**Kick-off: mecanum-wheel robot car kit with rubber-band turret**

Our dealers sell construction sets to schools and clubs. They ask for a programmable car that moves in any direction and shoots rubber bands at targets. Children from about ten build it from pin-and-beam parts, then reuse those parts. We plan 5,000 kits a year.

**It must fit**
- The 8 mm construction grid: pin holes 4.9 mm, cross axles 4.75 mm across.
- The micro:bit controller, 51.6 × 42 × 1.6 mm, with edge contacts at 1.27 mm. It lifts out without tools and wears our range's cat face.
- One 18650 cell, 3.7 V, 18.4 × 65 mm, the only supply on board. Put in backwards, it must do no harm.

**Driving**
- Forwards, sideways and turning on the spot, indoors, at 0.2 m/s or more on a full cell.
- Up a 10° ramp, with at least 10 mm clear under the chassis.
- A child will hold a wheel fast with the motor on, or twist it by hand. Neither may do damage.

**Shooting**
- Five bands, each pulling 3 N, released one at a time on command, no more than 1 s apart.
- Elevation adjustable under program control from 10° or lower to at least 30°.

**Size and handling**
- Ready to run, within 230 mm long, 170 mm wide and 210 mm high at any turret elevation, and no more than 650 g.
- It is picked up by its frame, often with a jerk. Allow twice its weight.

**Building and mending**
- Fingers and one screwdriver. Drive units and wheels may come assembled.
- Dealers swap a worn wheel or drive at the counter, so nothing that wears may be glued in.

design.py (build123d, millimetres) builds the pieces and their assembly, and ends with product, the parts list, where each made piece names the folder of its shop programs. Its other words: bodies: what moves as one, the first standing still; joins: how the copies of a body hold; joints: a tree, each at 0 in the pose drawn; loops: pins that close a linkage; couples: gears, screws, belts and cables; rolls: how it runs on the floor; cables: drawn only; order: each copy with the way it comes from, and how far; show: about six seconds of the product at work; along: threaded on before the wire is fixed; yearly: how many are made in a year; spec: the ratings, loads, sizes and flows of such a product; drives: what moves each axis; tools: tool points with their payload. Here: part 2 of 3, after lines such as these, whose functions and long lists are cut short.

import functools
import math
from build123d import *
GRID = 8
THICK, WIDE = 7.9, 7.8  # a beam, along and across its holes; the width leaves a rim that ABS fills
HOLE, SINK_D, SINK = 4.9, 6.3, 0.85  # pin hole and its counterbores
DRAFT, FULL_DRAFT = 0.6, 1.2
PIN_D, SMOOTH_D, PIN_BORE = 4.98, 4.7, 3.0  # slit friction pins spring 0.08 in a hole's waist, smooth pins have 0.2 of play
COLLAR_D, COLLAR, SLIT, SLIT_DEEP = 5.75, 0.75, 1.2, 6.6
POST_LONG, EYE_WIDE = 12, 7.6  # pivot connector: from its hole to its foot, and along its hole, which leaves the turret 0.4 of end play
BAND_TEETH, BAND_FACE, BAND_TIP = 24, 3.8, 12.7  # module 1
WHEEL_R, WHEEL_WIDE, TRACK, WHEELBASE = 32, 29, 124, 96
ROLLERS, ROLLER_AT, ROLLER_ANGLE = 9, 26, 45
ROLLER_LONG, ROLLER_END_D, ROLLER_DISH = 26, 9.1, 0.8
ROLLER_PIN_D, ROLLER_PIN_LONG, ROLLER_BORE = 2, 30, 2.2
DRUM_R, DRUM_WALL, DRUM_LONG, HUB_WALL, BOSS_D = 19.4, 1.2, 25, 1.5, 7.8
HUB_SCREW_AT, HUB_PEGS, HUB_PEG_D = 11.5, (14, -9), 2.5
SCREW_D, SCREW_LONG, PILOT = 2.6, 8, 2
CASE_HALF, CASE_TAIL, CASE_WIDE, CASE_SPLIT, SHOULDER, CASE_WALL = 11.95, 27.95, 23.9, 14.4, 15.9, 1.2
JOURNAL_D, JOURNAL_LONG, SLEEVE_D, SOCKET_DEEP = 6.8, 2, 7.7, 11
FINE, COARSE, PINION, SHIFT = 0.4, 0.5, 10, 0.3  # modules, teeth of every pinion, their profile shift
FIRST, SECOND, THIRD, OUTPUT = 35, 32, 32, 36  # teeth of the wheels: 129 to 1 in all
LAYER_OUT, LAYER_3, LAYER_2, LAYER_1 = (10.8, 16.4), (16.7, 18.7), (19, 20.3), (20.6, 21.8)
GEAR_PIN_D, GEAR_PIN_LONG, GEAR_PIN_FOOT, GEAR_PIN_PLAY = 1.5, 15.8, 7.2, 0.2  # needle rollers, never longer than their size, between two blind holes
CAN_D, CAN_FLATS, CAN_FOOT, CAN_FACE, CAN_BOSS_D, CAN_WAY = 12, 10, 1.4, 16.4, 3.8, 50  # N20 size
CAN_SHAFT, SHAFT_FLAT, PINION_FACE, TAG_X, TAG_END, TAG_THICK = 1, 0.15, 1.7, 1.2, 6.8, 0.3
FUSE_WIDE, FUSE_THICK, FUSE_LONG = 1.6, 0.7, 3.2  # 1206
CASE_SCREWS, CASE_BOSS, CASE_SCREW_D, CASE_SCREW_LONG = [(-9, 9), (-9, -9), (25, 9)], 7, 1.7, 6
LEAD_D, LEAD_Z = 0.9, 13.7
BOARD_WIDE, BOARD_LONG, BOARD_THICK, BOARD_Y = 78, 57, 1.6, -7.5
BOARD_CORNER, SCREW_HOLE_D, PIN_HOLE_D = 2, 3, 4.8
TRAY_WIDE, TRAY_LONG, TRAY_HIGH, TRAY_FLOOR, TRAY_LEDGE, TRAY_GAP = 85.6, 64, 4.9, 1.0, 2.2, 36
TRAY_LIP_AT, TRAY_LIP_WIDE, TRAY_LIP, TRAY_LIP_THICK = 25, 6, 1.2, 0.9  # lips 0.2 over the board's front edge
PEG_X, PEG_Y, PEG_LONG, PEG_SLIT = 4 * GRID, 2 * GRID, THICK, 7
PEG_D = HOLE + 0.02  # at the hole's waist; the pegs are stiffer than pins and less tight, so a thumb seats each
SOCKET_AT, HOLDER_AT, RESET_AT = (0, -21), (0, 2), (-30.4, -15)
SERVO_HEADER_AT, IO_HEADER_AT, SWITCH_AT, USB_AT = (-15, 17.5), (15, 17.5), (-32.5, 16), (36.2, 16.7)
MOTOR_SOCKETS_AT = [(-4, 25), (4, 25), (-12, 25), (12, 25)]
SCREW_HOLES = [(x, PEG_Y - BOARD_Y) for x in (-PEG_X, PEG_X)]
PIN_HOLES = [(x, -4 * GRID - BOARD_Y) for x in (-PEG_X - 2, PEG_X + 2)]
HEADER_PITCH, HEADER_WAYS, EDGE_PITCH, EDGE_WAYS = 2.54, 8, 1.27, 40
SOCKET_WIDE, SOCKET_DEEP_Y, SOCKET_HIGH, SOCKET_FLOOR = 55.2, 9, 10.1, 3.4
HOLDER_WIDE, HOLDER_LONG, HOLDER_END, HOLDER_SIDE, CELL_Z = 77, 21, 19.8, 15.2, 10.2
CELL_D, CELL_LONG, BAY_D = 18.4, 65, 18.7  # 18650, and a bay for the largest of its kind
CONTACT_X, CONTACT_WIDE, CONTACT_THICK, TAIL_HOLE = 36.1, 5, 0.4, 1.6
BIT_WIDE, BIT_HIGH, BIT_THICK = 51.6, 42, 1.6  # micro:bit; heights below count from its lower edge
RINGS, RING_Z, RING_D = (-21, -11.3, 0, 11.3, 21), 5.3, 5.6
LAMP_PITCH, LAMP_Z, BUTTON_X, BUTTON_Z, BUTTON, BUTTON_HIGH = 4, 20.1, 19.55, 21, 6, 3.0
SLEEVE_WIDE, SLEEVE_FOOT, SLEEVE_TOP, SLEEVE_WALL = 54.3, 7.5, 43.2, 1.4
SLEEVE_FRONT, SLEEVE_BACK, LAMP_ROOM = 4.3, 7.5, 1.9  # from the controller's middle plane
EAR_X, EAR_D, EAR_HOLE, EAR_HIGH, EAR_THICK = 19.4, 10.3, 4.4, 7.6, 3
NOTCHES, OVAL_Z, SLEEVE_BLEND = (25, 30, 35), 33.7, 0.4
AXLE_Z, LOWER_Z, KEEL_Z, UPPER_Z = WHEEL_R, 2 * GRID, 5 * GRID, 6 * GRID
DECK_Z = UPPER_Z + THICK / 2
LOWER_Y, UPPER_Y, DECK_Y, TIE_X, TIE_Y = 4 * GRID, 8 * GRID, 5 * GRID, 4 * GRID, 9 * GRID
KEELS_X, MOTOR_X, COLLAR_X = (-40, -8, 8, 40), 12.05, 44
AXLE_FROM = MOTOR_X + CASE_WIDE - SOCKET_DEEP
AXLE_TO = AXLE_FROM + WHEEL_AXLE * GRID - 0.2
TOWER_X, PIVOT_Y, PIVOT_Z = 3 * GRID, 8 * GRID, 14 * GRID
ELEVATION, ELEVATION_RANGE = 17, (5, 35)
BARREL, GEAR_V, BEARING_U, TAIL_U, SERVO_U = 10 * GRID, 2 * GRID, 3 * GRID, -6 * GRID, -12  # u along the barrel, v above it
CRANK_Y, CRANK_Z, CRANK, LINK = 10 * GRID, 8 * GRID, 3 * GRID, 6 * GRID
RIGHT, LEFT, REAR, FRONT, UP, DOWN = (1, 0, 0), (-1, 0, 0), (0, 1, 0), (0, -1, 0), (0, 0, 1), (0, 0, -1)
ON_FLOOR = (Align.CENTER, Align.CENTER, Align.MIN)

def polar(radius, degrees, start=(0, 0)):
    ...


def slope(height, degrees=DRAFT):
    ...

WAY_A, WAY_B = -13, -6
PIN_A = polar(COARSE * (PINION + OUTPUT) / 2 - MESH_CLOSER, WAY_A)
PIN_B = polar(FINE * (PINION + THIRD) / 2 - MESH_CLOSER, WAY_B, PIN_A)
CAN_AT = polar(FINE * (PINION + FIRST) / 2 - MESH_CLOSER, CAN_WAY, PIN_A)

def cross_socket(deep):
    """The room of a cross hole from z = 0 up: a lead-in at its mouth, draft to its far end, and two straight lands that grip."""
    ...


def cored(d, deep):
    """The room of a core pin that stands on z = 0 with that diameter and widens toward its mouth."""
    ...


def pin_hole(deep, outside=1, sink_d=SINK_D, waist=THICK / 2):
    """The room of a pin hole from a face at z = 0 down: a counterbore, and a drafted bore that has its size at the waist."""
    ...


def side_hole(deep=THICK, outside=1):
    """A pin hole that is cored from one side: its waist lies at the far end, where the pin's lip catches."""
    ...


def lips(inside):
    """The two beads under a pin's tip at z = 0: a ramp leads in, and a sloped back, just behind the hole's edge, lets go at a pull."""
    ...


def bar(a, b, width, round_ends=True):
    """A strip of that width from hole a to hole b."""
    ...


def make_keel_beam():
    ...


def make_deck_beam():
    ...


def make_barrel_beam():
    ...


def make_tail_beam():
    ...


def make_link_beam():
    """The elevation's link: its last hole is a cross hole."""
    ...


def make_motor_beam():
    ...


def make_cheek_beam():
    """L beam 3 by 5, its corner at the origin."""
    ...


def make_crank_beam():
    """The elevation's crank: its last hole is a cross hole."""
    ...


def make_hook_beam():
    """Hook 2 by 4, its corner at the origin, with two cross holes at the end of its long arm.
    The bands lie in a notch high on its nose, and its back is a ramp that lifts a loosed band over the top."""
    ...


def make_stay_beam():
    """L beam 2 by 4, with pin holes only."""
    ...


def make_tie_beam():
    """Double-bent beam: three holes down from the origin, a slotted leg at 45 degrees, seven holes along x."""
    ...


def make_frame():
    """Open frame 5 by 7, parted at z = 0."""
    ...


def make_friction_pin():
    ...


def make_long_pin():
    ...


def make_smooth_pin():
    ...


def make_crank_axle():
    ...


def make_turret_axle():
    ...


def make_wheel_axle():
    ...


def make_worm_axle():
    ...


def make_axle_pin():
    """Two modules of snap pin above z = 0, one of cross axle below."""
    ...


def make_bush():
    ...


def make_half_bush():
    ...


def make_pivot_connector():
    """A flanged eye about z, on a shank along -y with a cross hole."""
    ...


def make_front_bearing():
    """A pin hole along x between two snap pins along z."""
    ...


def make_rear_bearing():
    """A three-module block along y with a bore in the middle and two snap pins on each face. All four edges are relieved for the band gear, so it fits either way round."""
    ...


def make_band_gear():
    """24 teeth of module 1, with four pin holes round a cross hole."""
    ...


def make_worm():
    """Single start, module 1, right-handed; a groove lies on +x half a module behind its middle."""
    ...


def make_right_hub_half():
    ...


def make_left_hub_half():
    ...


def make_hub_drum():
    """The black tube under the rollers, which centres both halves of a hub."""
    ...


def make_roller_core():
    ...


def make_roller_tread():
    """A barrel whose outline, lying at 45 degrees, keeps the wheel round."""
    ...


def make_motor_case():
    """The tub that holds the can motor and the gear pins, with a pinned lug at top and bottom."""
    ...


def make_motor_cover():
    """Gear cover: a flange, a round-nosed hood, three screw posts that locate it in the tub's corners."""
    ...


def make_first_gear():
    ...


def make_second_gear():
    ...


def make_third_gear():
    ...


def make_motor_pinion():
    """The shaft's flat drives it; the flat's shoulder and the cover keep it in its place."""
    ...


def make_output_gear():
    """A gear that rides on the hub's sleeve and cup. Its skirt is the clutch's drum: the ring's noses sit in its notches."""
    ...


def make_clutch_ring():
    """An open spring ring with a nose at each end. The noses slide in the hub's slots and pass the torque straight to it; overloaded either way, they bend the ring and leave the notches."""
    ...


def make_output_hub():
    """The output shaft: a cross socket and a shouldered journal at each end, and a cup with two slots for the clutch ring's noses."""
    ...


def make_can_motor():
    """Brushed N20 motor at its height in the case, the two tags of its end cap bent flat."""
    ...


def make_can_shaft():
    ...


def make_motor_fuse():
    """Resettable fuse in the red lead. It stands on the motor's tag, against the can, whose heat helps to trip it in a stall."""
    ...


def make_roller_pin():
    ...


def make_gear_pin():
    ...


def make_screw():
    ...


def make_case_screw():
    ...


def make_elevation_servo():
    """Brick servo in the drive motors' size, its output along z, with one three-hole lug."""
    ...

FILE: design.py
def make_elevation_output():
    with BuildPart() as output:
        Cylinder(JOURNAL_D / 2, CASE_WIDE)
        with Locations(Plane.XY.offset(-CASE_WIDE / 2), Plane((0, 0, CASE_WIDE / 2), RIGHT, DOWN)):
            add(cross_socket(GRID - 0.1), mode=Mode.SUBTRACT)
    return output.part


def make_release_servo():
    """Small brick servo behind its face at z = 0: two pin holes beside the output, a holed wing on each side.
    The wings rise from the level of the output, and so stay over the tower's frames at full elevation."""
    deep, wing_high = 3 * GRID - 0.1, 2 * GRID + WIDE / 2
    with BuildPart() as servo:
        with BuildSketch():
            RectangleRounded(3 * GRID + 2, 2 * GRID, 2)
        extrude(amount=-deep)
        with BuildSketch(Plane.YZ.offset(2 * GRID - THICK / 2)):
            with Locations((wing_high / 2, -deep / 2)):
                RectangleRounded(wing_high, deep, WIDE / 2)
        wing = extrude(amount=THICK)
        mirror(wing, about=Plane.YZ)
        spots = [(v, 0.05 - (k + 0.5) * GRID) for v in (GRID, 2 * GRID) for k in range(3)]
        with Locations(*[Plane((side * (2 * GRID + way * THICK / 2), v, z), z_dir=(side * way, 0, 0)) for v, z in spots for side in (-1, 1) for way in (-1, 1)]):
            add(pin_hole(THICK / 2 + 0.5, 0.2), mode=Mode.SUBTRACT)
        with GridLocations(2 * GRID, 0, 2, 1):
            add(side_hole(), mode=Mode.SUBTRACT)
            with Locations((0, 0, -THICK - 0.2)):
                Cylinder(SINK_D / 2, SINK + 0.2, align=ON_FLOOR, mode=Mode.SUBTRACT)
        Hole(JOURNAL_D / 2 + 0.05, depth=GRID + 2.1)
    return servo.part


def make_release_output():
    with BuildPart() as output:
        with Locations(Plane(Vector(), RIGHT, DOWN)):
            Cylinder(JOURNAL_D / 2, GRID + 2, align=ON_FLOOR)
            add(cross_socket(GRID + 0.5), mode=Mode.SUBTRACT)  # the axle's end stays off the floor: the rear bearing takes the worm's thrust
    return output.part


# ================================================================ electronics
def tray_lip_windows():
    """Under each lip the floor is open, so that the mould needs no slide."""
    with BuildPart() as windows:
        with Locations(*[(x, -BOARD_LONG / 2 - 0.1, -1) for x in (-TRAY_LIP_AT, TRAY_LIP_AT)]):
            Box(TRAY_LIP_WIDE + 1, TRAY_LIP + 1.2, TRAY_HIGH - TRAY_LIP_THICK + 1, align=(Align.CENTER, Align.MIN, Align.MIN))
    return windows.part


def peg_barb():
    """The bead on the +x side of a peg whose tip is at z = 0: the same as on a pin."""
    with BuildPart() as barb:
        add(lips(PIN_BORE / 2), rotation=(180, 0, 90))
        split(bisect_by=Plane.YZ)
    return barb.part


def peg_slit():
    """The slit behind the barb leaves it on an arm that bends; the rest of the peg stays stiff."""
    with BuildPart() as room:
        with BuildSketch():
            with Locations((0.4, 0)):
                Rectangle(SLIT + 0.1, 2 * PIN_D)
        extrude(amount=PEG_SLIT, taper=DRAFT)
    return room.part


def make_tray():
    """The board's protective tray, about the board's middle: open at the front for the lamps, with four pegs below. The front pegs snap in; the screws spread the rear ones."""
    pegs = [(x, y - BOARD_Y) for x in (-PEG_X, PEG_X) for y in (-PEG_Y, PEG_Y)]
    with BuildPart() as tray:
        with BuildSketch():
            with Locations((0, 0.5)):
                RectangleRounded(TRAY_WIDE, TRAY_LONG, 3)
        extrude(amount=TRAY_HIGH, taper=1)
        fillet(tray.edges().group_by(Axis.Z)[-1], 0.5)
        with BuildSketch(Plane.XY.offset(TRAY_LEDGE)):  # the board slides forward under the lips
            with Locations((0, 0.9)):
                RectangleRounded(BOARD_WIDE + 0.4, BOARD_LONG + 2, 2)
        extrude(amount=TRAY_HIGH, taper=-FULL_DRAFT, mode=Mode.SUBTRACT)
        with BuildSketch(Plane.XY.offset(TRAY_FLOOR)):
            RectangleRounded(BOARD_WIDE - 1.6, BOARD_LONG - 1.6, 2)
            with Locations((0, -TRAY_LONG / 2)):
                Rectangle(TRAY_GAP, 12)
            with Locations(*pegs):
                Circle(2.8, mode=Mode.SUBTRACT)
        extrude(amount=TRAY_HIGH, taper=-FULL_DRAFT, mode=Mode.SUBTRACT)
        with BuildSketch():  # windows for the parts and leads under the board
            for y, wide, long in ((-20.1, 59, 10), (-2, 56, 21), (1.5, 75, 14), (18.9, 55, 16.6), (15.3, 75, 9.4), (-16, 73, 7.4)):
                with Locations((0, y)):
                    RectangleRounded(wide, long, 2)
        extrude(amount=TRAY_FLOOR, mode=Mode.SUBTRACT)
        with BuildSketch(Plane.YZ.offset(TRAY_WIDE / 2 - 5)):  # the charging plug's way
            with Locations((USB_AT[1], TRAY_HIGH)):
                Rectangle(12, 2 * (TRAY_HIGH - TRAY_FLOOR))
        extrude(amount=5, mode=Mode.SUBTRACT)
        with Locations(*[(x, -BOARD_LONG / 2 - 0.5, TRAY_HIGH - TRAY_LIP_THICK) for x in (-TRAY_LIP_AT, TRAY_LIP_AT)]):
            Box(TRAY_LIP_WIDE, TRAY_LIP + 0.5, TRAY_LIP_THICK, align=(Align.CENTER, Align.MIN, Align.MIN))
        add(tray_lip_windows(), mode=Mode.SUBTRACT)
        with Locations(*[(*peg, -PEG_LONG) for peg in pegs]):
            add(cored(PEG_D - 2 * slope(PEG_LONG - THICK / 2), PEG_LONG))
        chamfer(tray.edges().group_by(Axis.Z)[0], 0.3)
        with Locations(*[(*peg, -PEG_LONG) for peg in SCREW_HOLES]):
            add(cored(PILOT, PEG_LONG + TRAY_LEDGE), mode=Mode.SUBTRACT)
        with Locations(*[Location((x, -PEG_Y - BOARD_Y, -PEG_LONG), 180 * (x < 0)) for x in (-PEG_X, PEG_X)]):
            add(peg_barb())
            add(peg_slit(), mode=Mode.SUBTRACT)
    return tray.part


def make_driver_board():
    with BuildPart() as board:
        with BuildSketch():
            RectangleRounded(BOARD_WIDE, BOARD_LONG, BOARD_CORNER)
            with Locations(*SCREW_HOLES):
                Circle(SCREW_HOLE_D / 2, mode=Mode.SUBTRACT)
            with Locations(*PIN_HOLES):
                Circle(PIN_HOLE_D / 2, mode=Mode.SUBTRACT)
            with Locations(HOLDER_AT):
                with GridLocations(2 * CONTACT_X, 0, 2, 1):
                    Circle(TAIL_HOLE / 2, mode=Mode.SUBTRACT)
        extrude(amount=BOARD_THICK)
    return board.part


def make_edge_socket():
    """Upright 80-way socket for the micro:bit's edge: 1.6 card, contacts at 1.27."""
    with BuildPart() as socket:
        with Locations((0, 0, 0.5)):
            Box(SOCKET_WIDE, SOCKET_DEEP_Y, SOCKET_HIGH - 0.5, align=ON_FLOOR)
        fillet(socket.edges().filter_by(Axis.Z), 0.8)
        with GridLocations(EDGE_PITCH, 0, EDGE_WAYS, 1):
            Box(0.6, SOCKET_DEEP_Y, 0.5, align=ON_FLOOR)
        with Locations((0, 0, SOCKET_FLOOR)):
            Box(BIT_WIDE + 0.2, BIT_THICK - 0.04, SOCKET_HIGH, align=ON_FLOOR, mode=Mode.SUBTRACT)
        chamfer(socket.faces().sort_by(Axis.Z)[-1].inner_wires()[0].edges(), 0.5)
    return socket.part


def make_cell_holder():
    with BuildPart() as holder:
        Box(HOLDER_WIDE, HOLDER_LONG, HOLDER_END, align=ON_FLOOR)
        with Locations((0, 0, HOLDER_SIDE)):
            Box(HOLDER_WIDE - 4.4, HOLDER_LONG, HOLDER_END, align=ON_FLOOR, mode=Mode.SUBTRACT)
        chamfer([e for e in holder.edges().filter_by(Axis.Y).group_by(Axis.Z)[-1] if abs(e.center().X) < HOLDER_WIDE / 2 - 1], 0.5)
        with BuildSketch(Plane.YZ):
            with Locations((0, CELL_Z + (BAY_D - CELL_D) / 2 - 0.02)):
                Circle(BAY_D / 2)
                Rectangle(CELL_D - 0.7, CELL_D, align=(Align.CENTER, Align.MIN))  # the walls spring over the cell
        extrude(amount=HOLDER_WIDE / 2 - 2.2, both=True, mode=Mode.SUBTRACT)
        with GridLocations(2 * CONTACT_X, 0, 2, 1):  # slots that grip the contacts' tails
            Box(CONTACT_THICK - 0.02, CONTACT_WIDE - 0.02, CELL_Z, mode=Mode.SUBTRACT)
    return holder.part


def make_cell_contact():
    """The holder's leaf contact: up its end wall, over, and down onto the cell's pole."""
    pole = CELL_LONG / 2
    with BuildPart() as contact:
        with BuildSketch(Plane.XZ):
            with BuildLine():
                FilletPolyline((CONTACT_X, 0), (CONTACT_X, 17.6), (pole + 0.17, 13.5), (pole + 0.17, 8), radius=0.8)
            trace(line_width=CONTACT_THICK)
        extrude(amount=CONTACT_WIDE / 2, both=True)
    return contact.part


def make_cell():
    with BuildPart() as cell:
        Cylinder(CELL_D / 2, CELL_LONG - 1.2, align=ON_FLOOR)
        chamfer(cell.edges().filter_by(GeomType.CIRCLE), 0.45)
        Cylinder(3.3, CELL_LONG, align=ON_FLOOR)
    return cell.part


def make_pin_header():
    """Three rows of eight square pins at 2.54."""
    with BuildPart() as header:
        Box(HEADER_WAYS * HEADER_PITCH, 3 * HEADER_PITCH, HEADER_PITCH, align=ON_FLOOR)
        with GridLocations(HEADER_PITCH, HEADER_PITCH, HEADER_WAYS, 3):
            Box(0.64, 0.64, HEADER_PITCH + 6, align=ON_FLOOR)
    return header.part


def make_servo_plug():
    with BuildPart() as plug:
        Box(2.5, 3 * HEADER_PITCH + 0.2, 14, align=ON_FLOOR)
        chamfer(plug.edges().filter_by(Axis.Z).group_by(Axis.X)[0], 0.5)
        with GridLocations(0, HEADER_PITCH, 1, 3):
            Box(0.62, 0.62, 7, align=ON_FLOOR, mode=Mode.SUBTRACT)
    return plug.part


def make_motor_socket():
    """Two-way shrouded header at 2.0, keyed by a slot in one wall."""
    with BuildPart() as socket:
        Box(5.9, 4.5, 6, align=ON_FLOOR)
        with Locations((0, 0, 1.6)):
            Box(4.8, 3.4, 6, align=ON_FLOOR, mode=Mode.SUBTRACT)
            with Locations((0, 2, 0)):
                Box(1.6, 1, 6, align=ON_FLOOR, mode=Mode.SUBTRACT)
    return socket.part


def make_motor_plug():
    with BuildPart() as plug:
        Box(4.82, 3.42, 4.4, align=ON_FLOOR)
        with Locations((0, 1.8, 0)):
            Box(1.4, 0.8, 4.4, align=ON_FLOOR)
        with Locations((0, 0, 4.4)):
            Box(5.8, 4.4, 2, align=ON_FLOOR)
    return plug.part


def make_reset_button():
    with BuildPart() as button:
        Box(3.2, 4, 1.5, align=ON_FLOOR)
        Cylinder(0.7, 2.3, align=ON_FLOOR)
    return button.part


def make_power_switch():
    with BuildPart() as switch:
        Box(8.6, 4.4, 4.5, align=ON_FLOOR)
        with Locations((0, 0, 3)):
            Box(4, 1.6, 2, align=ON_FLOOR, mode=Mode.SUBTRACT)
    return switch.part


def make_switch_lever():
    with BuildPart() as lever:
        with Locations((-1, 0, 3.05)):
            Box(2, 1.5, 5.5, align=ON_FLOOR)
    return lever.part


def make_controller():
    """micro:bit, lying in xy with its lamps toward +z and its contact edge on y = 0."""
    face = BIT_THICK / 2
    with BuildPart() as bit:
        with BuildSketch() as outline:
            Rectangle(BIT_WIDE, BIT_HIGH, align=(Align.CENTER, Align.MIN))
            fillet(outline.vertices().group_by(Axis.Y)[-1], 3)
            chamfer(outline.vertices().group_by(Axis.Y)[0], 0.8)
            with Locations(*[(x, RING_Z) for x in RINGS]):
                Circle(RING_D / 2, mode=Mode.SUBTRACT)
        extrude(amount=face, both=True)
        with Locations((0, LAMP_Z, face)):
            with GridLocations(LAMP_PITCH, LAMP_PITCH, 5, 5):
                Box(0.8, 1.6, 0.7, align=ON_FLOOR)
        with Locations(*[(x, BUTTON_Z, face) for x in (-BUTTON_X, BUTTON_X)]):
            Box(BUTTON, BUTTON, BUTTON_HIGH - 0.7, align=ON_FLOOR)
            Cylinder(1.6, BUTTON_HIGH, align=ON_FLOOR)
            with GridLocations(3.9, 3.9, 2, 2):
                Cylinder(0.55, BUTTON_HIGH - 0.2, align=ON_FLOOR)
        # On the back: USB, battery socket, reset button, processor, interface chip and two sensors
        for x, y, wide, long, high in ((0, 39.2, 7.5, 5.6, 2.7), (-18, 37, 7.9, 7.6, 5), (-9.5, 37.5, 4.5, 4.5, 3), (14, 27, 6, 6, 1), (-13, 24, 5, 5, 1), (20, 17, 2, 2, 1), (20, 12, 3, 3, 1)):
            with Locations((x, y, -face - high)):
                Box(wide, long, high, align=ON_FLOOR)
    return bit.part


def make_button_plate():
    with BuildPart() as plate:
        with BuildSketch():
            RectangleRounded(BUTTON, BUTTON, 0.4)
            Circle(1.6, mode=Mode.SUBTRACT)
            with GridLocations(3.9, 3.9, 2, 2):
                Circle(0.55, mode=Mode.SUBTRACT)
        extrude(amount=0.3)
    return plate.part


def make_contact_ring():
    with BuildPart() as ring:
        Cylinder(RING_D / 2, BIT_THICK)
        Hole(2.2)
    return ring.part


def sleeve_pocket(below=1):
    """The room for the controller, open downward: a groove for the board, and space before and behind it."""
    with BuildPart() as room:
        with BuildSketch() as outline:
            with Locations((0, SLEEVE_FOOT - below)):
                Rectangle(BIT_WIDE - 0.2, BIT_HIGH - SLEEVE_FOOT + below, align=(Align.CENTER, Align.MIN))
            fillet(outline.vertices().group_by(Axis.Y)[-1], 2.9)
        extrude(amount=BIT_THICK / 2 - 0.02, both=True)
        with Locations((0, SLEEVE_FOOT - below, SLEEVE_WALL - SLEEVE_BACK)):
            Box(BIT_WIDE - 5, BIT_HIGH - SLEEVE_FOOT + below, SLEEVE_FRONT + SLEEVE_BACK - 2 * SLEEVE_WALL + 0.3, align=(Align.CENTER, Align.MIN, Align.MIN))
        with Locations((0, 0, LAMP_ROOM)):  # the wall is thicker before the lamps
            Box(5 * LAMP_PITCH + 2, 3 * BIT_HIGH, SLEEVE_FRONT, align=ON_FLOOR, mode=Mode.SUBTRACT)
    return room.part


def usb_way(long=4):
    """The programming plug's way through the sleeve's top."""
    with BuildPart() as room:
        with Locations((0, BIT_HIGH - 0.5, -BIT_THICK / 2)):
            Box(8.4, long, 3.4, align=(Align.CENTER, Align.MIN, Align.MAX))
    return room.part


def make_sleeve():
    """Silicone cat sleeve, in the controller's coordinates."""
    front = Plane.XY.offset(SLEEVE_FRONT)
    with BuildPart() as sleeve:
        with BuildSketch(Plane.XY.offset(-SLEEVE_BACK)) as outline:
            with Locations((0, SLEEVE_FOOT)):
                Rectangle(SLEEVE_WIDE, SLEEVE_TOP - SLEEVE_FOOT, align=(Align.CENTER, Align.MIN))
            fillet(outline.vertices().group_by(Axis.Y)[-1], 2)
        extrude(amount=SLEEVE_FRONT + SLEEVE_BACK)
        fillet([e for k in (0, -1) for e in sleeve.edges().group_by(Axis.Z)[k] if e.center().Y > SLEEVE_FOOT + 1], 1.2)
        with BuildSketch(Plane.XY.offset(-EAR_THICK / 2)):
            with Locations(*[(x, SLEEVE_TOP) for x in (-EAR_X, EAR_X)]):
                SlotOverall(2 * EAR_HIGH, EAR_D, rotation=90)
                SlotOverall(2 * EAR_HIGH - EAR_D + EAR_HOLE, EAR_HOLE, rotation=90, mode=Mode.SUBTRACT)
            with Locations((0, SLEEVE_TOP - 0.5)):
                Rectangle(2 * SLEEVE_WIDE, 2 * EAR_HIGH, align=(Align.CENTER, Align.MAX), mode=Mode.SUBTRACT)
        extrude(amount=EAR_THICK)
        fillet([e for e in sleeve.edges() if e.center().Y > SLEEVE_TOP + 0.5 and e.bounding_box().size.Z < 0.01], SLEEVE_BLEND)
        fillet(sleeve.edges().group_by(Axis.Y)[0], SLEEVE_BLEND)
        with Locations(*[(side * (SLEEVE_WIDE / 2 + 0.3), y) for side in (-1, 1) for y in NOTCHES]):  # grip notches
            Cylinder(1, 4 * SLEEVE_BACK, mode=Mode.SUBTRACT)
        with BuildSketch(front):
            with Locations(*[(side * SLEEVE_WIDE / 2, y) for side in (-1, 1) for y in NOTCHES]):
                SlotOverall(5.2, 1.6)
        extrude(amount=-0.7, mode=Mode.SUBTRACT)
        add(sleeve_pocket(), mode=Mode.SUBTRACT)
        with BuildSketch(front):  # a well for each lamp, with a thin floor that spreads its light
            with Locations((0, LAMP_Z)):
                with GridLocations(LAMP_PITCH, LAMP_PITCH, 5, 5):
                    RectangleRounded(2.35, 2.35, 0.3)
        extrude(amount=LAMP_ROOM + 0.6 - SLEEVE_FRONT, mode=Mode.SUBTRACT)
        with BuildSketch(front):  # button, eyebrow and three whiskers on each side, and the oval
            with Locations((BUTTON_X, BUTTON_Z)):
                RectangleRounded(BUTTON + 0.5, BUTTON + 0.5, 0.5)
            Polygon((14.2, 27.7), (14.8, 25.8), (22.2, 28), (21, 31), align=None)
            for a, b in (((16.3, 14.4), (22.2, 15.3)), ((16.3, 12.7), (22.7, 12.7)), ((16.3, 11), (22.2, 10.1))):
                add(bar(a, b, 1))
            mirror(about=Plane.YZ)
            with Locations((0, OVAL_Z)):
                SlotOverall(8.8, 4.8)
        extrude(amount=LAMP_ROOM - 0.1 - SLEEVE_FRONT, mode=Mode.SUBTRACT)
        add(usb_way(), mode=Mode.SUBTRACT)
    return sleeve.part


# ================================================================ places
def place(origin, x_dir=None, z_dir=UP):
    return Location(Plane(origin, x_dir, z_dir))


def lying(origin, x_dir, y_dir):
    return place(origin, x_dir, Vector(x_dir).cross(Vector(y_dir)))


def meshed(turn, count, other, way):
    """The angle at which a gear of other teeth stands in mesh with one of count teeth, which sees it in direction way."""
    return way + 180 + 180 / other - (turn - way) * count / other


SIDES = (-1, 1)
CORNERS = {"front left": (-1, -1), "front right": (1, -1), "rear left": (-1, 1), "rear right": (1, 1)}  # as seen from the front
MOTORS = [place((x * MOTOR_X, y * WHEELBASE / 2, AXLE_Z), (0, -y, 0), (x, 0, 0)) for x, y in CORNERS.values()]
WHEELS = [place((x * TRACK / 2, y * WHEELBASE / 2, AXLE_Z), UP, RIGHT) for x, y in CORNERS.values()]
HANDS = [-x * y for x, y in CORNERS.values()]  # the upper rollers form an X
OVER = Rot(180, 0, 0)  # the second half of a hub
ROLLER_PLACES = [wheel * Rot(0, 0, k * 360 / ROLLERS) * Pos(ROLLER_AT, 0, 0) * Rot(-hand * ROLLER_ANGLE, 0, 0) for wheel, hand in zip(WHEELS, HANDS) for k in range(ROLLERS)]
HUB_SCREWS = [half * Pos(*polar(HUB_SCREW_AT, a), HUB_WALL) for half in (Location(), OVER) for a in (-45, 135)]
FUSE = Location(CAN_AT, CAN_WAY) * Pos(TAG_X, -(CAN_D + FUSE_THICK) / 2, CAN_FOOT + TAG_THICK)
THIRD_TURN = meshed(0, OUTPUT, PINION, WAY_A)
SECOND_TURN = meshed(THIRD_TURN, THIRD, PINION, WAY_B)
FIRST_TURN = meshed(SECOND_TURN, SECOND, PINION, WAY_B + 180)
PINION_TURN = meshed(FIRST_TURN, FIRST, PINION, CAN_WAY)

TRAY = Pos(0, BOARD_Y, DECK_Z)
BOARD = TRAY * Pos(0, 0, TRAY_LEDGE)
ON_BOARD = BOARD * Pos(0, 0, BOARD_THICK)
BIT = ON_BOARD * Pos(*SOCKET_AT, SOCKET_FLOOR) * Rot(90, 0, 0)
SERVO_PLUGS = [ON_BOARD * Pos(*SERVO_HEADER_AT) * Pos(k * HEADER_PITCH, 0, HEADER_PITCH) for k in (-2.5, -0.5)]
MOTOR_PLUGS = [ON_BOARD * Pos(*spot, 1.6) for spot in MOTOR_SOCKETS_AT]

TURRET = Pos(0, PIVOT_Y, PIVOT_Z) * Rot(-ELEVATION, 0, 0)


def on_turret(x, u, v, x_dir=FRONT, y_dir=UP):
    """A place on the turret, whose piece has its holes across the car."""
    return TURRET * lying((x, -u, v), x_dir, y_dir)


def on_worm_axis(u):
    return TURRET * place((0, -u, 0), UP, FRONT)


RELEASE = TURRET * lying((0, -SERVO_U + 0.05, 0), RIGHT, UP)
SERVO = lying((0, CRANK_Y, CRANK_Z), FRONT, UP)

# The elevation's four-bar: the crank's angle follows from the link's length
TAIL = on_turret(GRID, TAIL_U, GRID).position
REACH = Vector(0, TAIL.Y - CRANK_Y, TAIL.Z - CRANK_Z)
CRANK_ANGLE = math.degrees(math.atan2(REACH.Z, REACH.Y) - math.acos((CRANK**2 + REACH.length**2 - LINK**2) / (2 * CRANK * REACH.length)))
CRANK_WAY = Vector(0, *polar(1, CRANK_ANGLE))
CRANK_TIP = Vector(GRID, CRANK_Y, CRANK_Z) + CRANK_WAY * CRANK
ON_CRANK = lambda x: place((x, CRANK_Y, CRANK_Z), CRANK_WAY, RIGHT)

# Pins: the step at which each goes in, its place, the piece that takes it first and those that follow
upright = lambda x, y, z: Pos(x, y, z)
across = lambda x, y, z: place((x, y, z), UP, (math.copysign(1, x), 0, 0))
pinned = lambda x, u, v: TURRET * across(x, -u, v)
QUARTERS = list(enumerate(CORNERS.values(), 1))
keel = lambda x: f"Keel beam-{KEELS_X.index(x) + 1}"
lower, upper = (lambda y: f"Frame-{1 + (y > 0)}"), (lambda y: f"Frame-{3 + (y > 0)}")
HALVES = [(1, -1), (2, 1)]
PINS = [
    *[("foot", upright(x * 24, y * 16, LOWER_Z + 4), lower(y), f"Motor case-{n}") for n, (x, y) in QUARTERS],
    *[("lug", upright(x * at, y * 16, KEEL_Z + 4), f"Motor case-{n}", f"Motor beam-{n}") for n, (x, y) in QUARTERS for at in (16, 24)],
    *[("keel", upright(x * at, y * 16, KEEL_Z + 4), keel(x * at), f"Motor beam-{n}") for n, (x, y) in QUARTERS for at in (8, 40)],
    *[("keel", upright(x * at, y * DECK_Y, KEEL_Z + 4), keel(x * at), f"Deck beam-{1 + (y > 0)}") for n, (x, y) in QUARTERS for at in (8, 40)],
    *[("keel", upright(x * 8, -48, KEEL_Z + 4), keel(x * 8), upper(-1)) for x in SIDES],
    *[(f"tie {x}", across(x * 28, y * TIE_Y, UPPER_Z), upper(y), f"Tie beam-{n}") for n, (x, y) in QUARTERS],
    *[(f"tie {x}", across(x * 28, y * at, LOWER_Z), lower(y), f"Tie beam-{n}") for n, (x, y) in QUARTERS for at in (24, 40)],
    *[("tower", upright(x * TOWER_X, y, UPPER_Z + 4), upper(1), f"Frame-{4 + n}") for n, x in HALVES for y in (48, 80)],
    *[(f"barrel {x}", pinned(x * 12, u, 0), f"Barrel beam-{n}", f"Cheek beam-{n + 2 * (u < 40)}") for n, x in HALVES for u in (16, 32, 48, 64)],
    *[(f"barrel {x}", pinned(x * 12, 0, GRID), f"Stay beam-{n}", f"Cheek beam-{n + 2}") for n, x in HALVES],
    *[(f"stay {x}", pinned(x * 12, u, GEAR_V), "Release servo-1", f"Stay beam-{n}") for n, x in HALVES for u in (-16, -24)],
    *[(f"tail {x}", pinned(x * 20, u, GRID), "Release servo-1", f"Tail beam-{n}") for n, x in HALVES for u in (-16, -32)],
]
LONG_PINS = [("keel", upright(x * 8, 48, KEEL_Z + 4), keel(x * 8), upper(1), "Elevation servo-1") for x in SIDES]

if __name__ == "__main__":
    frame, tie_beam, keel_beam, deck_beam, motor_beam = make_frame(), make_tie_beam(), make_keel_beam(), make_deck_beam(), make_motor_beam()
    barrel_beam, tail_beam, cheek_beam, hook_beam, stay_beam = make_barrel_beam(), make_tail_beam(), make_cheek_beam(), make_hook_beam(), make_stay_beam()
    friction_pin, long_pin, smooth_pin, axle_pin = make_friction_pin(), make_long_pin(), make_smooth_pin(), make_axle_pin()
    wheel_axle, turret_axle, worm_axle, full_bush, half_bush = make_wheel_axle(), make_turret_axle(), make_worm_axle(), make_bush(), make_half_bush()

    left_half, right_half, drum, core, tread, roller_pin = make_left_hub_half(), make_right_hub_half(), make_hub_drum(), make_roller_core(), make_roller_tread(), make_roller_pin()
    case, cover, can, can_shaft, pinion, gear_pin = make_motor_case(), make_motor_cover(), make_can_motor(), make_can_shaft(), make_motor_pinion(), make_gear_pin()
    first_gear, second_gear, third_gear, output_gear, output_hub = make_first_gear(), make_second_gear(), make_third_gear(), make_output_gear(), make_output_hub()
    clutch_ring, fuse = make_clutch_ring(), make_motor_fuse()
    screw, case_screw, connector, contact, header = make_screw(), make_case_screw(), make_pivot_connector(), make_cell_contact(), make_pin_header()
    motor_socket, motor_plug, servo_plug, plate, ring = make_motor_socket(), make_motor_plug(), make_servo_plug(), make_button_plate(), make_contact_ring()
    assembly = Compound(children=[
        *[Pos(0, y * at, z) * frame for at, z in ((LOWER_Y, LOWER_Z), (UPPER_Y, UPPER_Z)) for y in SIDES],  # Frame
        *[lying((x * TOWER_X, PIVOT_Y, UPPER_Z + 3 * GRID), REAR, UP) * frame for x in SIDES],  # Frame
        *[lying((x * TIE_X, y * TIE_Y, UPPER_Z), (0, -y, 0), UP) * tie_beam for x, y in CORNERS.values()],  # Tie beam
        *[place((x, -6 * GRID, KEEL_Z), REAR) * keel_beam for x in KEELS_X],  # Keel beam
        *[Pos(-5 * GRID, y * DECK_Y, UPPER_Z) * deck_beam for y in SIDES],  # Deck beam
        *[place((x * GRID, y * PEG_Y, UPPER_Z), (x, 0, 0)) * motor_beam for x, y in CORNERS.values()],  # Motor beam
        *[pin[1] * friction_pin for pin in PINS],  # Friction pin
        *[pin[1] * long_pin for pin in LONG_PINS],  # Long pin
        *[motor * case for motor in MOTORS],  # Motor case
        *[motor * cover for motor in MOTORS],  # Motor cover
        *[motor * Pos(*spot, CASE_BOSS - 1.5) * OVER * case_screw for motor in MOTORS for spot in CASE_SCREWS],  # Case screw
        *[motor * Pos(*spot, GEAR_PIN_FOOT) * gear_pin for motor in MOTORS for spot in (PIN_A, PIN_B)],  # Gear pin
        *[motor * Location(CAN_AT, CAN_WAY) * can for motor in MOTORS],  # Can motor
        *[motor * Location(CAN_AT, PINION_TURN) * can_shaft for motor in MOTORS],  # Can shaft
        *[motor * FUSE * fuse for motor in MOTORS],  # Motor fuse
        *[motor * Location(CAN_AT, PINION_TURN) * pinion for motor in MOTORS],  # Motor pinion
        *[motor * Location(PIN_A, FIRST_TURN) * first_gear for motor in MOTORS],  # First gear
        *[motor * Location(PIN_B, SECOND_TURN) * second_gear for motor in MOTORS],  # Second gear
        *[motor * Location(PIN_A, THIRD_TURN) * third_gear for motor in MOTORS],  # Third gear
        *[motor * output_gear for motor in MOTORS],  # Output gear
        *[motor * clutch_ring for motor in MOTORS],  # Clutch ring
        *[motor * output_hub for motor in MOTORS],  # Output hub
        *[motor * Pos(0, 0, (AXLE_FROM + AXLE_TO) / 2 - MOTOR_X) * wheel_axle for motor in MOTORS],  # Wheel axle
        *[motor * Pos(0, 0, COLLAR_X - MOTOR_X) * half_bush for motor in MOTORS],  # Axle collar
        *[wheel * half * left_half for wheel, hand in zip(WHEELS, HANDS) if hand < 0 for half in (Location(), OVER)],  # Left hub half
        *[wheel * half * right_half for wheel, hand in zip(WHEELS, HANDS) if hand > 0 for half in (Location(), OVER)],  # Right hub half
        *[wheel * drum for wheel in WHEELS],  # Hub drum
        *[wheel * spot * screw for wheel in WHEELS for spot in HUB_SCREWS],  # Screw
        *[roller * Pos(0, 0, -ROLLER_PIN_LONG / 2) * roller_pin for roller in ROLLER_PLACES],  # Roller pin
        *[roller * core for roller in ROLLER_PLACES],  # Roller core
        *[roller * tread for roller in ROLLER_PLACES],  # Roller tread
        TRAY * make_tray(),  # Tray-1
        BOARD * make_driver_board(),  # Driver board-1
        *[ON_BOARD * Pos(spot) * screw for spot in SCREW_HOLES],  # Screw
        ON_BOARD * Pos(SOCKET_AT) * make_edge_socket(),  # Edge socket-1
        ON_BOARD * Pos(HOLDER_AT) * make_cell_holder(),  # Cell holder-1
        *[ON_BOARD * Location(HOLDER_AT, turn) * contact for turn in (0, 180)],  # Cell contact
        ON_BOARD * Pos(HOLDER_AT) * place((-CELL_LONG / 2, 0, CELL_Z), UP, RIGHT) * make_cell(),  # Cell-1
        *[ON_BOARD * Pos(spot) * header for spot in (SERVO_HEADER_AT, IO_HEADER_AT)],  # Pin header
        *[ON_BOARD * Pos(spot) * motor_socket for spot in MOTOR_SOCKETS_AT],  # Motor socket
        *[spot * motor_plug for spot in MOTOR_PLUGS],  # Motor plug
        *[spot * servo_plug for spot in SERVO_PLUGS],  # Servo plug
        ON_BOARD * Pos(RESET_AT) * make_reset_button(),  # Reset button-1
        ON_BOARD * Pos(SWITCH_AT) * make_power_switch(),  # Power switch-1
        ON_BOARD * Pos(SWITCH_AT) * make_switch_lever(),  # Switch lever-1
        BIT * make_controller(),  # Controller-1
        *[BIT * Pos(x * BUTTON_X, BUTTON_Z, BIT_THICK / 2 + BUTTON_HIGH - 0.7) * plate for x in SIDES],  # Button plate
        *[BIT * Pos(x, RING_Z) * ring for x in RINGS],  # Contact ring
        BIT * make_sleeve(),  # Sleeve-1
        SERVO * make_elevation_servo(),  # Elevation servo-1
        ON_CRANK(0) * make_elevation_output(),  # Elevation output-1
        ON_CRANK(12) * make_crank_axle(),  # Crank axle-1
        place(CRANK_TIP + Vector(GRID, 0, 0), -CRANK_WAY, LEFT) * make_crank_beam(),  # Crank beam-1
        across(12, CRANK_TIP.Y, CRANK_TIP.Z) * smooth_pin,  # Smooth pin-1
        place(CRANK_TIP, TAIL - CRANK_TIP, RIGHT) * make_link_beam(),  # Link beam-1
        Pos(-TOWER_X, PIVOT_Y, PIVOT_Z - 2 * GRID) * tail_beam,  # Tail beam-3
        *[Pos(x * TOWER_X, PIVOT_Y, PIVOT_Z - POST_LONG) * OVER * axle_pin for x in SIDES],  # Axle pin
        *[lying((x * TOWER_X, PIVOT_Y, PIVOT_Z), REAR, UP) * connector for x in SIDES],  # Pivot connector
        *[pinned(x * 20, 0, 0) * smooth_pin for x in SIDES],  # Smooth pin
        *[on_turret(x * GRID, 2 * GRID, 0) * barrel_beam for x in SIDES],  # Barrel beam
        *[on_turret(x * 2 * GRID, u, 0, way) * cheek_beam for u, way in ((BARREL, REAR), (0, FRONT)) for x in SIDES],  # Cheek beam
        on_turret(0, BARREL, 3 * GRID, DOWN, FRONT) * hook_beam,  # Hook beam-1
        on_turret(0, BARREL, GRID) * turret_axle,  # Turret axle-1
        on_turret(0, BARREL, 0) * turret_axle,  # Turret axle-2
        on_turret(0, 0, GEAR_V) * turret_axle,  # Turret axle-3
        *[on_turret(x * 10, BARREL, GRID) * half_bush for x in SIDES],  # Half bush
        *[on_turret(x * GRID, 0, GEAR_V, REAR, DOWN) * stay_beam for x in SIDES],  # Stay beam
        on_turret(-TOWER_X, -GRID, GRID, REAR) * tail_beam,  # Tail beam-1
        on_turret(TOWER_X, -GRID, GRID, REAR) * tail_beam,  # Tail beam-2
        on_turret(0, 0, GEAR_V) * make_band_gear(),  # Band gear-1
        on_turret(0, BEARING_U, 0) * make_front_bearing(),  # Front bearing-1
        on_worm_axis(SERVO_U + GRID / 2) * make_rear_bearing(),  # Rear bearing-1
        on_worm_axis(GRID / 2) * make_worm(),  # Worm-1
        on_worm_axis(GRID) * worm_axle,  # Worm axle-1
        *[on_worm_axis(BEARING_U + way * GRID) * full_bush for way in SIDES],  # Bush
        RELEASE * make_release_servo(),  # Release servo-1
        RELEASE * make_release_output(),  # Release output-1
        on_turret(0, TAIL_U, GRID) * worm_axle,  # Worm axle-2
        on_turret(2 * GRID, TAIL_U, GRID) * full_bush,  # Bush-3
        on_turret(-18, TAIL_U, GRID) * half_bush,  # Half bush-3
    ])


# ================================================================ the product
def copies(piece, *numbers):
    return [f"{piece}-{n}" for n in numbers]


def point(location, *spot):
    return list((location * Pos(*spot)).position) if spot else list(location.position)


def way(location, direction=UP):
    return list((location * Pos(direction)).position - location.position)


def made(folder, material, finish):
    return {"folder": folder, "material": material, "finish": finish}


def bought(name, material, finish, grams):
    return {"bought": name, "material": material, "finish": finish, "grams": grams}


def put(names, direction=None, travel=20, **more):
    return {"put": [names] if isinstance(names, str) else names, **({"from": list(direction), "travel": travel} if direction else {}), **more}


def pins_of(*steps):
    return [f"{piece}-{n}" for piece, pins in (("Friction pin", PINS), ("Long pin", LONG_PINS)) for n, pin in enumerate(pins, 1) if pin[0] in steps]


POM = "acetal (POM)"
RED, WHITE, BLACK, GREY, YELLOW = "#c8282d plastic", "#f2ebe7 plastic", "#1e1e1e plastic", "#b4b7b9 plastic", "#f2cd2a plastic"
CAN = "brushed DC can motor N20, 12 x 10 x 15, 1 mm shaft with a flat, 4.8 V, 13000 rpm, 0.9 A stalled"
BIG_SERVO, SMALL_SERVO = "brick hobby servo, positioning, 3.3 to 6 V, 0.16 N m at 4.8 V, 0.7 A stalled", "brick hobby servo, turns on and on, 3.3 to 6 V, 0.05 N m at 4.8 V, 0.5 A stalled"
BIT_NAME, HOLDER_NAME, SWITCH_NAME = "micro:bit controller board, 3.3 V", "board-mounted holder for one 18650 cell, 5 A", "slide switch SPDT, 8.6 x 4.4, 2 mm travel"
pieces = {
    "Frame": made("frame", "ABS", GREY),
    "Tie beam": made("tie_beam", "ABS", YELLOW),
    "Keel beam": made("keel_beam", "ABS", WHITE),
    "Deck beam": made("deck_beam", "ABS", RED),
    "Motor beam": made("motor_beam", "ABS", RED),
    "Barrel beam": made("barrel_beam", "ABS", WHITE),
    "Tail beam": made("tail_beam", "ABS", WHITE),
    "Link beam": made("link_beam", "ABS", WHITE),
    "Crank beam": made("crank_beam", "ABS", BLACK),
    "Cheek beam": made("cheek_beam", "ABS", "#3a6cc8 plastic"),
    "Hook beam": made("hook_beam", "ABS", BLACK),
    "Stay beam": made("stay_beam", "ABS", YELLOW),
    "Friction pin": made("friction_pin", POM, BLACK),
    "Long pin": made("long_pin", POM, "#3a6cc8 plastic"),
    "Smooth pin": made("smooth_pin", POM, GREY),
    "Axle pin": made("axle_pin", POM, "#55585c plastic"),
    "Wheel axle": made("wheel_axle", POM, BLACK),
    "Crank axle": made("crank_axle", POM, RED),
    "Turret axle": made("turret_axle", POM, "#8c7b62 plastic"),
    "Worm axle": made("worm_axle", POM, GREY),
    "Bush": made("bush", "ABS", BLACK),
    "Half bush": made("half_bush", "ABS", YELLOW),
    "Axle collar": made("half_bush", "ABS", BLACK),
    "Pivot connector": made("pivot_connector", "ABS", RED),
    "Front bearing": made("front_bearing", POM, GREY),
    "Rear bearing": made("rear_bearing", POM, "#8e9092 plastic"),
    "Worm": made("worm", "PA6", "#8e9092 plastic"),
    "Band gear": made("band_gear", POM, "#55585c plastic"),
    "Left hub half": made("left_hub_half", "ABS", WHITE),
    "Right hub half": made("right_hub_half", "ABS", WHITE),
    "Hub drum": made("hub_drum", "ABS", BLACK),
    "Roller core": made("roller_core", "PP", BLACK),
    "Roller tread": made("roller_tread", "TPE", "#2a2a2a plastic"),
    "Motor case": made("motor_case", "ABS", RED),
    "Motor cover": made("motor_cover", "ABS", RED),
    "Motor pinion": made("motor_pinion", "PA6", WHITE),
    "First gear": made("first_gear", POM, WHITE),
    "Second gear": made("second_gear", "PA6", WHITE),
    "Third gear": made("third_gear", POM, WHITE),
    "Output gear": made("output_gear", "PA6", WHITE),
    "Clutch ring": made("clutch_ring", POM, WHITE),
    "Output hub": made("output_hub", POM, WHITE),
    "Tray": made("tray", "ABS", "#d2691e plastic"),
    "Sleeve": made("sleeve", "silicone", RED),
    "Driver board": made("driver_board", "FR4", BLACK),
    "Roller pin": bought(f"model axle of nickel-plated steel wire, {ROLLER_PIN_D} h9 x {ROLLER_PIN_LONG} +-0.1, ends chamfered", "steel", "nickel", 0.74),
    "Gear pin": bought(f"needle roller DIN 5402, {GEAR_PIN_D} x {GEAR_PIN_LONG} h13, as a gear's pin", "bearing steel 100Cr6", "steel", 0.22),
    "Screw": {"bought": f"TAPPING {SCREW_D}x{SCREW_LONG}"},
    "Case screw": {"bought": f"TAPPING {CASE_SCREW_D}x{CASE_SCREW_LONG}"},
    "Cell": {"bought": "CELL 18650", "finish": "#a4a8dc plastic", "grams": 45},
    "Can motor": bought(CAN, "steel", "zinc steel", 4.8),
    "Can shaft": bought(CAN, "steel", "steel", 0.12),
    "Motor fuse": bought("resettable PTC fuse 1206, 0.2 A hold, 0.4 A trip at 20 C, 6 V or more", "nickel", "nickel", 0.02),
    "Elevation servo": bought(BIG_SERVO, "ABS", "#8e9092 plastic", 20),
    "Elevation output": bought(BIG_SERVO, POM, WHITE, 1),
    "Release servo": bought(SMALL_SERVO, "ABS", "#2f4a3a plastic", 13),
    "Release output": bought(SMALL_SERVO, POM, WHITE, 0.5),
    "Controller": bought(BIT_NAME, "FR4", BLACK, 8),
    "Button plate": bought(BIT_NAME, "stainless steel", "stainless steel", 0.05),
    "Contact ring": bought(BIT_NAME, "copper", "gold", 0.02),
    "Edge socket": bought("upright 80-way edge socket for the micro:bit, 1.27 pitch", "PA6", "#6b6c6e plastic", 5),
    "Cell holder": bought(HOLDER_NAME, "PA6", BLACK, 8),
    "Cell contact": bought(HOLDER_NAME, "spring steel", "nickel", 0.4),
    "Pin header": bought("pin header connector for plugs, 3x8, 2.54 mm pitch, straight, 3 A", "PA6", BLACK, 1.4),
    "Motor socket": bought("PH socket, 2 ways, upright, 2 A", "PA6", WHITE, 0.15),
    "Motor plug": bought("PH plug, 2 ways, crimped on its lead, 2 A", "PA6", WHITE, 0.4),
    "Servo plug": bought("servo plug, 3 ways, 2.54 mm pitch, crimped on its lead, 3 A", "PA6", BLACK, 0.8),
    "Reset button": bought("tactile switch 3 x 4 x 2.3, surface mount", "stainless steel", "stainless steel", 0.05),
    "Power switch": bought(SWITCH_NAME, "zinc steel", "zinc steel", 0.37),
    "Switch lever": bought(SWITCH_NAME, POM, BLACK, 0.04),
}

bodies = {"chassis": []}
joints, couples, drives, treads, motor_groups, wheel_groups = [], [], [], [], [], []
joins = [[f"Friction pin-{n}", held, "snap"] for n, pin in enumerate(PINS, 1) for held in pin[2:]]
joins += [[f"Long pin-{n}", held, how] for n, pin in enumerate(LONG_PINS, 1) for held, how in zip(pin[2:], ("snap", "press", "snap"))]


def hinge(name, on, moves, location, **more):
    bodies[name] = moves
    joints.append({"name": name, "type": "hinge", "on": on, "moves": name, "at": point(location), "axis": way(location), **more})


for n, (corner, motor, wheel, hand) in enumerate(zip(CORNERS, MOTORS, WHEELS, HANDS), 1):
    one = lambda piece: f"{piece}-{n}"
    each = lambda piece, count: copies(piece, *range((n - 1) * count + 1, n * count + 1))
    halves = copies("Left hub half" if hand < 0 else "Right hub half", *((1, 2) if n < 3 else (3, 4)))
    name, out, inward = f"{corner} wheel", way(motor), way(motor, DOWN)
    hinge(name, "chassis", [*halves, *each("Screw", 4), *each("Roller pin", ROLLERS), *map(one, ("Hub drum", "Wheel axle", "Axle collar", "Output hub", "Clutch ring", "Output gear"))], wheel)
    driver, wheel_before = name, one("Output gear")
    for stage, spot, parts, count in (("third gear", PIN_A, ["Third gear"], OUTPUT), ("second gear", PIN_B, ["Second gear"], THIRD), ("first gear", PIN_A, ["First gear"], SECOND), ("rotor", CAN_AT, ["Motor pinion", "Can shaft"], FIRST)):
        hinge(f"{corner} {stage}", "chassis", list(map(one, parts)), place(point(motor, *spot, LAYER_2[0]), UP, RIGHT))
        couples.append({"follows": f"{corner} {stage}", "drive": driver, "ratio": -count / PINION, "between": [one(parts[0]), wheel_before]})
        driver, wheel_before = f"{corner} {stage}", one(parts[0])
    drives.append({"joint": name, "by": [one("Can motor"), one("Can shaft")], "rated": 0.03, "peak": 0.15, "speed": 450})  # on a full cell, through bridge and fuse; 0.2 N m and 100 rpm at 4.8 V
    treads.append([name, *each("Roller tread", ROLLERS)])
    joins += [*[[pin, one("Motor case"), "press"] for pin in each("Gear pin", 2)], [one("Motor pinion"), one("Can shaft"), "press"], [one("Motor fuse"), one("Can motor"), "solder"],
              *[[one("Wheel axle"), seat, "press"] for seat in (one("Output hub"), one("Axle collar"), halves[out[0] > 0])]]
    # The can is wired and tested first; its leads drop into the case's notch with it. Gears and clutch are greased
    motor_groups.append({"group": f"{corner} can", "steps": [put([one("Can motor"), one("Can shaft")]), put(one("Motor fuse"), way(motor * FUSE, FRONT))]})
    motor_groups.append({"group": f"{corner} motor", "steps": [
        put(one("Motor case")), put(each("Gear pin", 2), out), put(f"@{corner} can", out, 25), put(one("Output hub"), out, 25),
        *[put(one(gear), out) for gear in ("Clutch ring", "Output gear", "Third gear", "Second gear", "Motor pinion", "First gear", "Motor cover")], put(each("Case screw", 3), inward)]})
    steps = [put(halves[1]), put(one("Hub drum"), RIGHT, 25)]
    for k, (pin, roller_core, roller_tread) in enumerate(zip(each("Roller pin", ROLLERS), each("Roller core", ROLLERS), each("Roller tread", ROLLERS))):
        roller, group = ROLLER_PLACES[(n - 1) * ROLLERS + k], f"{corner} roller {k + 1}"
        hinge(group, name, [roller_core, roller_tread], roller)
        joins.append([roller_tread, roller_core, "overmould"])
        wheel_groups.append({"group": group, "steps": [put(roller_core), put(roller_tread, way(roller), ROLLER_LONG), put(pin, way(roller), ROLLER_PIN_LONG)]})
        steps.append(put(f"@{group}", path=[way(roller, (0, 0, 2.2)), way(roller, (20, 0, 0))]))
    # The lower half pinches the nine pins; the first two screws hold the wheel together while it is turned over
    wheel_groups.append({"group": name, "steps": [*steps, put(halves[0], RIGHT), put(each("Screw", 4)[:2], RIGHT), put(each("Screw", 4)[2:], LEFT)]})

turret_pins = pins_of(*[f"{step} {x}" for step in ("barrel", "stay", "tail") for x in SIDES])
hinge("elevation", "chassis", [
    *copies("Barrel beam", 1, 2), *copies("Cheek beam", 1, 2, 3, 4), *copies("Stay beam", 1, 2), *copies("Tail beam", 1, 2), *copies("Turret axle", 1, 2), *copies("Half bush", 1, 2),
    *copies("Smooth pin", 2, 3), "Hook beam-1", "Front bearing-1", "Rear bearing-1", "Release servo-1", *turret_pins,
], place((0, PIVOT_Y, PIVOT_Z), UP, LEFT), range=[end - ELEVATION for end in ELEVATION_RANGE])
# One mould serves several places: the second worm axle is the link's pivot, the third tail beam the tower's bridge
hinge("crank", "chassis", ["Crank beam-1", "Crank axle-1", "Elevation output-1", "Smooth pin-1"], ON_CRANK(2 * GRID))
hinge("link", "crank", ["Link beam-1", "Worm axle-2", "Bush-3", "Half bush-3"], place(CRANK_TIP, UP, RIGHT))
hinge("band gear", "elevation", ["Band gear-1", "Turret axle-3"], on_turret(0, 0, GEAR_V))
hinge("worm", "elevation", ["Worm-1", "Worm axle-1", "Bush-1", "Bush-2", "Release output-1"], on_worm_axis(GRID / 2))
couples.append({"follows": "band gear", "drive": "worm", "ratio": -1 / BAND_TEETH, "between": ["Band gear-1", "Worm-1"]})
# On the cell the elevation servo stalls at 0.12 N m, which crank and link double, and the release servo at 0.038 N m.
# Five bands put 11 N on the worm: the first shot takes 0.005 N m greased and 0.012 dry, and each later one less
drives += [{"joint": "elevation", "by": ["Elevation servo-1", "Elevation output-1"], "rated": 0.08, "peak": 0.24, "speed": 130},
           {"joint": "worm", "by": ["Release servo-1", "Release output-1"], "rated": 0.013, "peak": 0.038, "speed": 460}]
bodies["switch"] = ["Switch lever-1"]
joints.append({"name": "switch", "type": "slide", "on": "chassis", "moves": "switch", "at": point(ON_BOARD, *SWITCH_AT, 4), "axis": RIGHT, "range": [0, 2], "holds_by": ["Switch lever-1", "Power switch-1"]})

soldered = ["Edge socket-1", "Cell holder-1", *copies("Pin header", 1, 2), *copies("Motor socket", 1, 2, 3, 4), "Reset button-1", "Power switch-1"]
joins += [
    *[[part, "Driver board-1", "solder"] for part in soldered],
    *[["Tray-1", f"Motor beam-{n}", "snap" if y < 0 else "press"] for n, (x, y) in QUARTERS],
    *[[f"Motor plug-{n}", f"Motor socket-{n}", "press"] for n in (1, 2, 3, 4)],
    *[[plug, "Pin header-1", "press"] for plug in copies("Servo plug", 1, 2)],
    ["Controller-1", "Edge socket-1", "press"], ["Sleeve-1", "Controller-1", "press"], ["Cell-1", "Cell holder-1", "snap"],
    *[[contact, "Cell holder-1", "press"] for contact in copies("Cell contact", 1, 2)], *[[plate, "Controller-1", "stake"] for plate in copies("Button plate", 1, 2)],
    *[["Front bearing-1", seat, "snap"] for seat in copies("Barrel beam", 1, 2)], ["Rear bearing-1", "Release servo-1", "snap"],
    ["Smooth pin-1", "Crank beam-1", "snap"], ["Smooth pin-2", "Cheek beam-3", "snap"], ["Smooth pin-3", "Cheek beam-4", "snap"],
    ["Smooth pin-1", "Link beam-1", "snap"], ["Smooth pin-2", "Pivot connector-1", "snap"], ["Smooth pin-3", "Pivot connector-2", "snap"],
    *[[f"Axle pin-{n}", seat, how] for n in (1, 2) for seat, how in ((f"Frame-{4 + n}", "snap"), (f"Pivot connector-{n}", "press"))],
    *[[axle, seat, "press"] for axle, seats in (
        ("Crank axle-1", ["Elevation output-1", "Crank beam-1"]), ("Turret axle-1", ["Hook beam-1", *copies("Half bush", 1, 2)]), ("Turret axle-2", ["Hook beam-1"]), ("Turret axle-3", ["Band gear-1"]),
        ("Worm axle-1", ["Worm-1", "Bush-1", "Bush-2", "Release output-1"]), ("Worm axle-2", ["Link beam-1", "Bush-3", "Half bush-3"])) for seat in seats],
]

AHEAD, BEHIND, ABOVE = way(TURRET, FRONT), way(TURRET, REAR), way(TURRET)
from_sides = lambda names, travel=20: [put(names(n, x), (x, 0, 0), travel) for n, x in HALVES]
from_within = lambda names: [put(names(n, x), path=[[-x * GRID, 0, 0], way(TURRET, (0, 0, 30))]) for n, x in HALVES]
order = [
    *motor_groups, *wheel_groups,
    {"group": "deck", "steps": [put(copies("Keel beam", 1, 2, 3, 4)), put(pins_of("keel"), UP), put(copies("Motor beam", 1, 2, 3, 4), UP), put(copies("Deck beam", 1, 2), UP), put(copies("Frame", 3, 4), UP)]},
    {"group": "driver", "steps": [put("Driver board-1"), put([*soldered, "Switch lever-1", *copies("Cell contact", 1, 2)], UP)]},
    {"group": "controller", "steps": [put(["Controller-1", *copies("Button plate", 1, 2), *copies("Contact ring", 1, 2, 3, 4, 5)]), put("Sleeve-1", UP, 40)]},
    {"group": "release", "steps": [put(["Release servo-1", "Release output-1"]), *from_within(lambda n, x: pins_of(f"stay {x}")), *from_within(lambda n, x: f"Stay beam-{n}")]},
    {"group": "turret", "steps": [
        put("Front bearing-1"), *from_sides(lambda n, x: f"Barrel beam-{n}"), put("Hook beam-1", ABOVE), put("Turret axle-2", RIGHT, 40), put("Turret axle-1", RIGHT, 40), *from_sides(lambda n, x: f"Half bush-{n}"),
        put("Worm axle-1", BEHIND, 60), put("Bush-2", AHEAD, 30), put("Bush-1", BEHIND, 45), put("Worm-1", BEHIND, 40), put("Rear bearing-1", BEHIND, 30), put("@release", BEHIND, 45), put("Band gear-1", ABOVE, 30),
        *from_sides(lambda n, x: pins_of(f"barrel {x}", f"tail {x}")), *from_sides(lambda n, x: f"Cheek beam-{n}"), *from_sides(lambda n, x: f"Cheek beam-{n + 2}"), put("Turret axle-3", RIGHT, 45),
        *from_sides(lambda n, x: f"Tail beam-{n}"), *from_sides(lambda n, x: f"Smooth pin-{n + 1}"), *from_sides(lambda n, x: f"Pivot connector-{n}")]},
    put(copies("Frame", 1, 2)), put(pins_of("foot"), UP), *[put(f"@{corner} motor", UP) for corner in CORNERS], put(pins_of("lug"), UP), put("@deck", UP),
    *from_sides(lambda n, x: pins_of(f"tie {x}")), *from_sides(lambda n, x: copies("Tie beam", n, n + 2)),
    put("Tray-1", UP), put("@driver", path=[[0, TRAY_LIP, 0], [0, 0, 30]]), put(copies("Screw", 17, 18), UP),
    put(["Elevation servo-1", "Elevation output-1"], UP), put("Crank axle-1", RIGHT), put("Crank beam-1", RIGHT), put("Smooth pin-1", LEFT), put("Link beam-1", LEFT),
    put(pins_of("tower"), UP), put(copies("Frame", 5, 6), UP), put("Tail beam-3", UP), put(copies("Axle pin", 1, 2), UP), put("@turret", UP, 40),
    put(["Bush-3", "Half bush-3"], BEHIND), put("Worm axle-2", RIGHT, 60),
    *from_sides(lambda n, x: copies("Wheel axle", n, n + 2)), *from_sides(lambda n, x: copies("Axle collar", n, n + 2), 35),
    *[put(f"@{corner} wheel", (x, 0, 0), 35) for corner, (x, y) in CORNERS.items()],
    put([*copies("Motor plug", 1, 2, 3, 4), *copies("Servo plug", 1, 2)], UP), put("Cell-1", UP, 22), put("@controller", UP, 12),
]

# Rails: the cell gives 3.7 V through a polarity guard, its protection and a 4 A resettable fuse; or a terminal gives 5 V through a second such fuse and an ideal diode (20 A), which also blocks it if reversed.
#   VM, 3.7 V, 3.8 A with every drive stalled: two DRV8833 bridges (1.5 A a channel from 2.7 V), eight servo headers, lamps and buzzer. The power switch's transistor (20 A) cuts it.
#   3.3 V, 0.6 A, from a regulator: PWM chip, I/O header and, through a diode, the controller, whose own USB lead thus wakes no drive. 5 V, 0.3 A, from a step-up converter: I2C header.
# Each can motor (0.7 A stalled on the cell) has one bridge channel, a PH socket, a red and a black wire, and a resettable fuse of its own.
# The elevation servo (0.7 A) and the release servo (0.5 A) take VM, ground and a PWM line from headers 4 and 2.
cables = []
for (x, y), motor, plug in zip(CORNERS.values(), MOTORS, MOTOR_PLUGS):
    for side, colour in ((1, "red"), (-1, "black")):
        tag = (FUSE * Pos(0, -0.15, FUSE_LONG) if side > 0 else Location(CAN_AT, CAN_WAY) * Pos(-TAG_X, 0.3 - TAG_END, CAN_FOOT + TAG_THICK)).position
        out, top = point(motor, CASE_TAIL + 2, side * LEAD_D / 2, LEAD_Z), point(plug, side, 0, 6.4)
        apart = math.copysign(0.5, out[2] - AXLE_Z)
        lane, level, riser = x * (1.8 + apart * 1.2), UPPER_Z - y * 1.6 + apart, 30 + y - apart
        cables.append({"d": LEAD_D, "finish": f"{colour} plastic", "through": [["chassis", spot, heading] for spot, heading in (
            (point(motor, *tag), way(motor)),
            (point(motor, tag.X, tag.Y, LEAD_Z - 4), way(motor)),
            (point(motor, CASE_TAIL - CASE_WALL, side * LEAD_D / 2, LEAD_Z), way(motor, RIGHT)),
            (out, way(motor, RIGHT)),
            ([x * 24, y * (9 + apart), KEEL_Z], UP),
            ([x * 9, y * (7 + apart), level], (-x, 0, 0)),
            ([lane, 13, level], REAR),
            ([lane, 22, level], REAR),
            ([(lane + top[0]) / 2, riser, DECK_Z + 5], UP),
            ([top[0], riser, top[2] + 1], UP),
            ([top[0], (riser + top[1]) / 2, top[2] + 8], FRONT),
            (top, DOWN))]})
